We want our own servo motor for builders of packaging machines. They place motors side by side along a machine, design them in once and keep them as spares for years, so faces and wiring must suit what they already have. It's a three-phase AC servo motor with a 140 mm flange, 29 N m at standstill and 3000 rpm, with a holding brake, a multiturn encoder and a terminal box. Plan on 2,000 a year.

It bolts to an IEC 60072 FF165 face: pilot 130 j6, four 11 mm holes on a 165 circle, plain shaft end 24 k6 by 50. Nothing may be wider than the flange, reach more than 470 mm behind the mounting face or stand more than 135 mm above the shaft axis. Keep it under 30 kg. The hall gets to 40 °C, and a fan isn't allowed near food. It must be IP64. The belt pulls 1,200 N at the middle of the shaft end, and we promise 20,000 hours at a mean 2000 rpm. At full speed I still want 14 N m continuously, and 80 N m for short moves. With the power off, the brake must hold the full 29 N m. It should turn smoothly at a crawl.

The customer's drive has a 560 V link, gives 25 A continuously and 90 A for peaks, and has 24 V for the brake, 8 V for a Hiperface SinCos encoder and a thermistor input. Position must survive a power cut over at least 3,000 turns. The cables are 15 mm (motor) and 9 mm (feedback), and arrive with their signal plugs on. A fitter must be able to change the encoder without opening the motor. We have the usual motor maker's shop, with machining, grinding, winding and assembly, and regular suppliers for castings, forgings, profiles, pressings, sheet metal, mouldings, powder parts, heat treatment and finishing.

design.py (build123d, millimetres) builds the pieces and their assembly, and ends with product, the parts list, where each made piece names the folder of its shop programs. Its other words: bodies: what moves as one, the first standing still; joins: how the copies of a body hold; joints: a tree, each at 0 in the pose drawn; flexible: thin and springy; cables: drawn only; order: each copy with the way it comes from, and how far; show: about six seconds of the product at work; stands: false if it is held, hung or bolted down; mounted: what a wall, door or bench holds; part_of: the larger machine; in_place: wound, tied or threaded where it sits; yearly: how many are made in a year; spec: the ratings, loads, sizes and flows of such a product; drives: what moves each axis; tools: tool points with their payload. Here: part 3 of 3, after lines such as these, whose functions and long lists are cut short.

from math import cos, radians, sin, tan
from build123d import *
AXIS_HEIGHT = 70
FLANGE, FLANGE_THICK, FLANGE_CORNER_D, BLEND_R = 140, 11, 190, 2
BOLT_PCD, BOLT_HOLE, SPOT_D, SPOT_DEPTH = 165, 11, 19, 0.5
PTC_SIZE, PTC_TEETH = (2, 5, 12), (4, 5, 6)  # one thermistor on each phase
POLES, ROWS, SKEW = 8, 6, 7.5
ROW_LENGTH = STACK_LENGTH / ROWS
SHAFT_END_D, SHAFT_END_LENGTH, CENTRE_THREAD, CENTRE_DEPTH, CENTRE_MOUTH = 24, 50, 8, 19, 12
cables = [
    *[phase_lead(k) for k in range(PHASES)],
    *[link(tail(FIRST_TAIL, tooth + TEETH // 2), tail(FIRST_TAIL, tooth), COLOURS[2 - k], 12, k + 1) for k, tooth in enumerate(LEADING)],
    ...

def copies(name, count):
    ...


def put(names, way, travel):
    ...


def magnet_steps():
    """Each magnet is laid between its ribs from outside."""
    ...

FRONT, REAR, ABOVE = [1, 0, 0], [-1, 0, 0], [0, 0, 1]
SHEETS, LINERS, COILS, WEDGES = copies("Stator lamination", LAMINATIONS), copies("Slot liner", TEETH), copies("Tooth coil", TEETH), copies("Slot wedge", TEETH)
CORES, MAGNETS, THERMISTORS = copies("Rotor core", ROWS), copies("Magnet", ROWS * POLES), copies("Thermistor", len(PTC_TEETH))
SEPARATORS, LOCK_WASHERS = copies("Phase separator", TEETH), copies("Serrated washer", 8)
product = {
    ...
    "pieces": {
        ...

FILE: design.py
        "Board screw": {"bought": "ISO4762 M3x6"},
        "Block screw": {"bought": "ISO4762 M3x8"},
        "Earth screw": {"bought": "ISO4762 M4x20", "finish": "zinc steel"},
        "Serrated washer": {"bought": "serrated lock washer DIN 6798 A 4.3", "material": "spring steel", "finish": "zinc steel", "grams": 0.15},
        "Earth washer": {"bought": "DIN137 M4"},
        "Clamp screw": {"bought": "ISO7380 M4x30"},
        "Hood screw": {"bought": "ISO4762 M4x12", "finish": "blackened steel"},
        "Entry screw": {"bought": "ISO4762 M4x16", "finish": "blackened steel"},
    },
    "bodies": {
        "frame": ["Housing-1"],
        "rotor": ["Shaft-1", *CORES, *MAGNETS, *copies("Rotor end plate", 2), "Bandage-1", *copies("Bandage ring", 2), "Front bearing inner ring-1", "Rear bearing inner ring-1",
                  "Rotor circlip-1", "Bearing circlip-1", "Brake armature-1", *copies("Hub screw", 2), "Brake key-1", *copies("Core key", 2), "Encoder shaft-1", "Encoder screw-1"],
    },
    "joins": [
        *[[sheet, "Housing-1", "press"] for sheet in SHEETS],  # shrunk in
        # The laminations are bonded under a press, and the impregnating varnish bonds liners, coils, separators and wedges.
        *[[sheet, before, "glue"] for sheet, before in zip(SHEETS[1:], SHEETS)],
        *[[name, SHEETS[0], "glue"] for name in LINERS],
        *[[name, liner_name, "glue"] for name, liner_name in zip(COILS, LINERS)],
        *[[name, liner_name, "glue"] for name, liner_name in zip(SEPARATORS, LINERS)],
        *[[name, separator_name, "glue"] for name, separator_name in zip(WEDGES, SEPARATORS)],
        *[[name, COILS[tooth], "glue"] for name, tooth in zip(THERMISTORS, PTC_TEETH)],
        *[[name, "Shaft-1", "press"] for name in CORES + copies("Rotor end plate", 2) + ["Front bearing inner ring-1", "Rear bearing inner ring-1"]],
        *[[name, CORES[k // POLES], "glue"] for k, name in enumerate(MAGNETS)],
        *[["Bandage-1", name, "glue"] for name in copies("Rotor end plate", 2)],
        *[[name, "Bandage-1", "glue"] for name in copies("Bandage ring", 2)],
        ["Brake coil-1", "Brake body-1", "glue"],  # it comes potted and insulated in its yoke
        ["Lead guard-1", "Brake body-1", "glue"],
        ["Shaft seal-1", "Front flange-1", "press"],
        # The dowels are m6 in H7 holes and shut in at both ends; both are drawn at the nominal size
        ["Dowel-1", "Housing-1", "press"], ["Dowel-2", "Housing-1", "press"], ["Dowel-3", "Rear shield-1", "press"], ["Dowel-4", "Rear shield-1", "press"],
        *[[name, "Box base-1", "snap"] for name in ["Lead bush-1", *copies("Signal bush", 2)]],
        *[[f"{name}-1", "Terminal board-1", "solder"] for name in ("Encoder socket", "Feedback socket", "Field terminals", "Brake socket", "Sensor socket")],
    ],
    "joints": [{"name": "shaft", "type": "hinge", "on": "frame", "moves": "rotor", "at": [0, 0, AXIS_HEIGHT], "axis": [1, 0, 0]}],
    # Warm, 3.2 mWb a tooth in 48 turns a phase give 78 V at 1000 rpm and 1.31 N m an ampere: 29 N m at 22 A, and 95 N m at 77 A with 290 V at 3000 rpm.
    # Housing and flange shed 280 W with the winding at about 115 C. The rated torque is that at standstill, where the copper loses 235 W and the brake's coil 26 W.
    # At 3000 rpm 16 N m are left, 5 kW: copper 75 W, iron 125 W, magnets and cores 20 W, brake 26 W, seal and bearings 30 W.
    # At 77 A, 0.3 % of the magnet sees over 750 kA/m; the knee of N40UH lies above 800 kA/m at 130 C.
    "drives": [{"joint": "shaft", "by": [COILS[0], MAGNETS[0]], "rated": 29, "peak": 95, "speed": 18000, "brake": True}],
    "tools": [{"on": "Shaft-1", "at": [SHAFT_END_LENGTH / 2, 0, AXIS_HEIGHT], "payload_kg": 120}],
    "cables": cables,
    "order": [
        # The soft wire is wound on to the teeth through the slots' mouths. The laced stator is impregnated under vacuum and baked before it is shrunk in.
        {"group": "stator", "steps": [
            {"put": SHEETS[:1]},
            *[put([sheet], REAR, 2) for sheet in SHEETS[1:]],
            put(LINERS, REAR, 225),
            {"put": COILS, "in_place": "wound"},
            put(SEPARATORS, FRONT, 250),
            put(WEDGES, FRONT, 235),
            put(THERMISTORS, REAR, 35),
        ]},
        # Bearing, retainer and brake body go into the shield in the open, and the brake's leads through it.
        {"group": "shield", "steps": [
            {"put": ["Rear shield-1"]},
            put(["Rear bearing inner ring-1", "Rear bearing outer ring-1"], FRONT, 25),
            put(["Bearing retainer-1"], FRONT, 10),
            put([*copies("Retainer screw", 4), "Dowel-4"], FRONT, 20),
            put(["Brake body-1", "Brake coil-1"], FRONT, 10),
            put(copies("Brake screw", 4), REAR, 55),
            put(["Spigot O-ring-2"], FRONT, 45),
        ]},
        # The cores are warmed to 150 C and drop over their keys. The rotor is balanced with the brake's hub on its key.
        # The shield is pressed on by the bearing's inner ring, with the brake released;
        # then the hub is drawn up to a feeler gauge and locked, and the guard slid over it.
        {"group": "rotor", "steps": [
            {"put": ["Shaft-1"]},
            put(["Rotor end plate-1"], REAR, 340),
            put([*copies("Core key", 2), "Brake key-1"], ABOVE, 10),
            *[put([name], REAR, 340 - row * ROW_LENGTH) for row, name in enumerate(CORES)],
            put(["Rotor end plate-2"], REAR, 115),
            put(["Rotor circlip-1"], REAR, 110),
            *magnet_steps(),
            {"put": ["Bandage-1"], "in_place": "wound"},
            put(["Bandage ring-1"], FRONT, 100),
            put(["Bandage ring-2"], REAR, 110),
            put(["Front bearing inner ring-1", "Front bearing outer ring-1"], FRONT, 85),
            put(["Brake armature-1"], REAR, 90),
            put(["@shield"], REAR, 70),
            put(["Bearing circlip-1"], REAR, 35),
            put(["Hub screw-1"], ABOVE, 10),
            put(["Hub screw-2"], [0, -1, 0], 12),
            put(["Lead guard-1"], FRONT, 385),
        ]},
        {"put": ["Housing-1"]},
        put(["@stator"], REAR, 320),
        put(["Dowel-1"], FRONT, 10),
        put(["Dowel-2"], REAR, 10),
        {"group": "flange", "steps": [{"put": ["Front flange-1"]}, put(["Spigot O-ring-1", "Wave spring-1"], REAR, 25)]},
        put(["@flange"], FRONT, 25),
        put(copies("Flange screw", 4), FRONT, 30),
        # The stator's leads are drawn out through their holes first. Against the magnets' pull, the rotor goes in between centres: a guide bar,
        # screwed into the shaft's centre thread, runs in a bush in the flange's empty seal seat, and the fixture's tailstock holds the encoder's taper.
        put(["@rotor"], REAR, 400),
        put(copies("Shield screw", 4), REAR, 60),
        put(["Shaft seal-1"], FRONT, 60),
        put(["Dowel-3"], REAR, 10),
        {"group": "cover", "steps": [{"put": ["Rear cover-1"]}, put(["Spigot O-ring-3"], FRONT, 10)]},
        put(["@cover"], REAR, 20),
        put(copies("Cover screw", 4), REAR, 30),
        # The encoder goes in, is aligned and comes out again through the lid's opening.
        {"group": "encoder", "steps": [{"put": ["Encoder body-1", "Encoder shaft-1"]}, put(["Torque support-1"], FRONT, 15), put(["Support screw-1", "Support screw-2"], FRONT, 15)]},
        put(["@encoder"], REAR, 50),
        put(["Encoder screw-1", "Support screw-3", "Support screw-4"], REAR, 60),
        put(["Lid O-ring-1"], REAR, 10),
        put(["Encoder lid-1"], REAR, 10),
        put(copies("Lid screw", 4), REAR, 15),
        put(["Base gasket-1"], ABOVE, 10),
        put(["Box base-1"], ABOVE, 10),
        put(LOCK_WASHERS[:4], ABOVE, 40),
        put([*copies("Base screw", 4), "Lead bush-1", *copies("Signal bush", 2)], ABOVE, 45),
        {"group": "board", "steps": [{"put": ["Terminal board-1"]},
                                     put([f"{name}-1" for name in ("Encoder socket", "Feedback socket", "Field terminals", "Brake socket", "Sensor socket")], ABOVE, 10)]},
        put(["@board"], ABOVE, 30),
        put(["Terminal block-1", "Earth lug-1"], ABOVE, 30),
        put(["Earth washer-1", "Cable clamp-1"], ABOVE, 15),
        put(["Cable clamp-2"], ABOVE, 10),
        put(copies("Board screw", 2) + copies("Block screw", 2) + ["Earth screw-1", "Clamp screw-1"], ABOVE, 35),
        put(["Encoder plug-1", "Brake plug-1", "Sensor plug-1"], ABOVE, 15),
        put(["Hood gasket-1"], ABOVE, 40),
        put(["Box hood-1"], ABOVE, 40),
        put(LOCK_WASHERS[4:], ABOVE, 40),
        put(copies("Hood screw", 4), ABOVE, 50),
        put(["Cable seal-1"], REAR, 10),
        put(["Upper cable seal-1"], REAR, 10),
        put(["Cable saddle-1"], REAR, 10),
        put(["Entry plate-1"], REAR, 15),
        put(copies("Entry screw", 4), REAR, 20),
    ],
    "show": [{"move": {"shaft": 180}, "seconds": 0.8}, {"move": {"shaft": 360}, "seconds": 0.8}, {"move": {"shaft": 1440}, "seconds": 2.6, "steady": True}, {"move": {"shaft": 0}, "seconds": 1.8}],
    "stands": False,
    "mounted": ["Front flange-1"],
    "part_of": "packaging machine",
    "spec": {
        "grams": 27000,
        "size": [None, FLANGE, None],
        "volts": 400,  # the phases; brake and board have 24 V and the encoder 8 V from the drive
        "ip": 64,
        "mates": [["Front flange-1", f"PCD {BOLT_PCD}"]],
        "loads": [{"on": "Shaft-1", "newtons": 1200, "way": [0, 0, -1], "at": [SHAFT_END_LENGTH / 2, 0, AXIS_HEIGHT]}],
    },
}
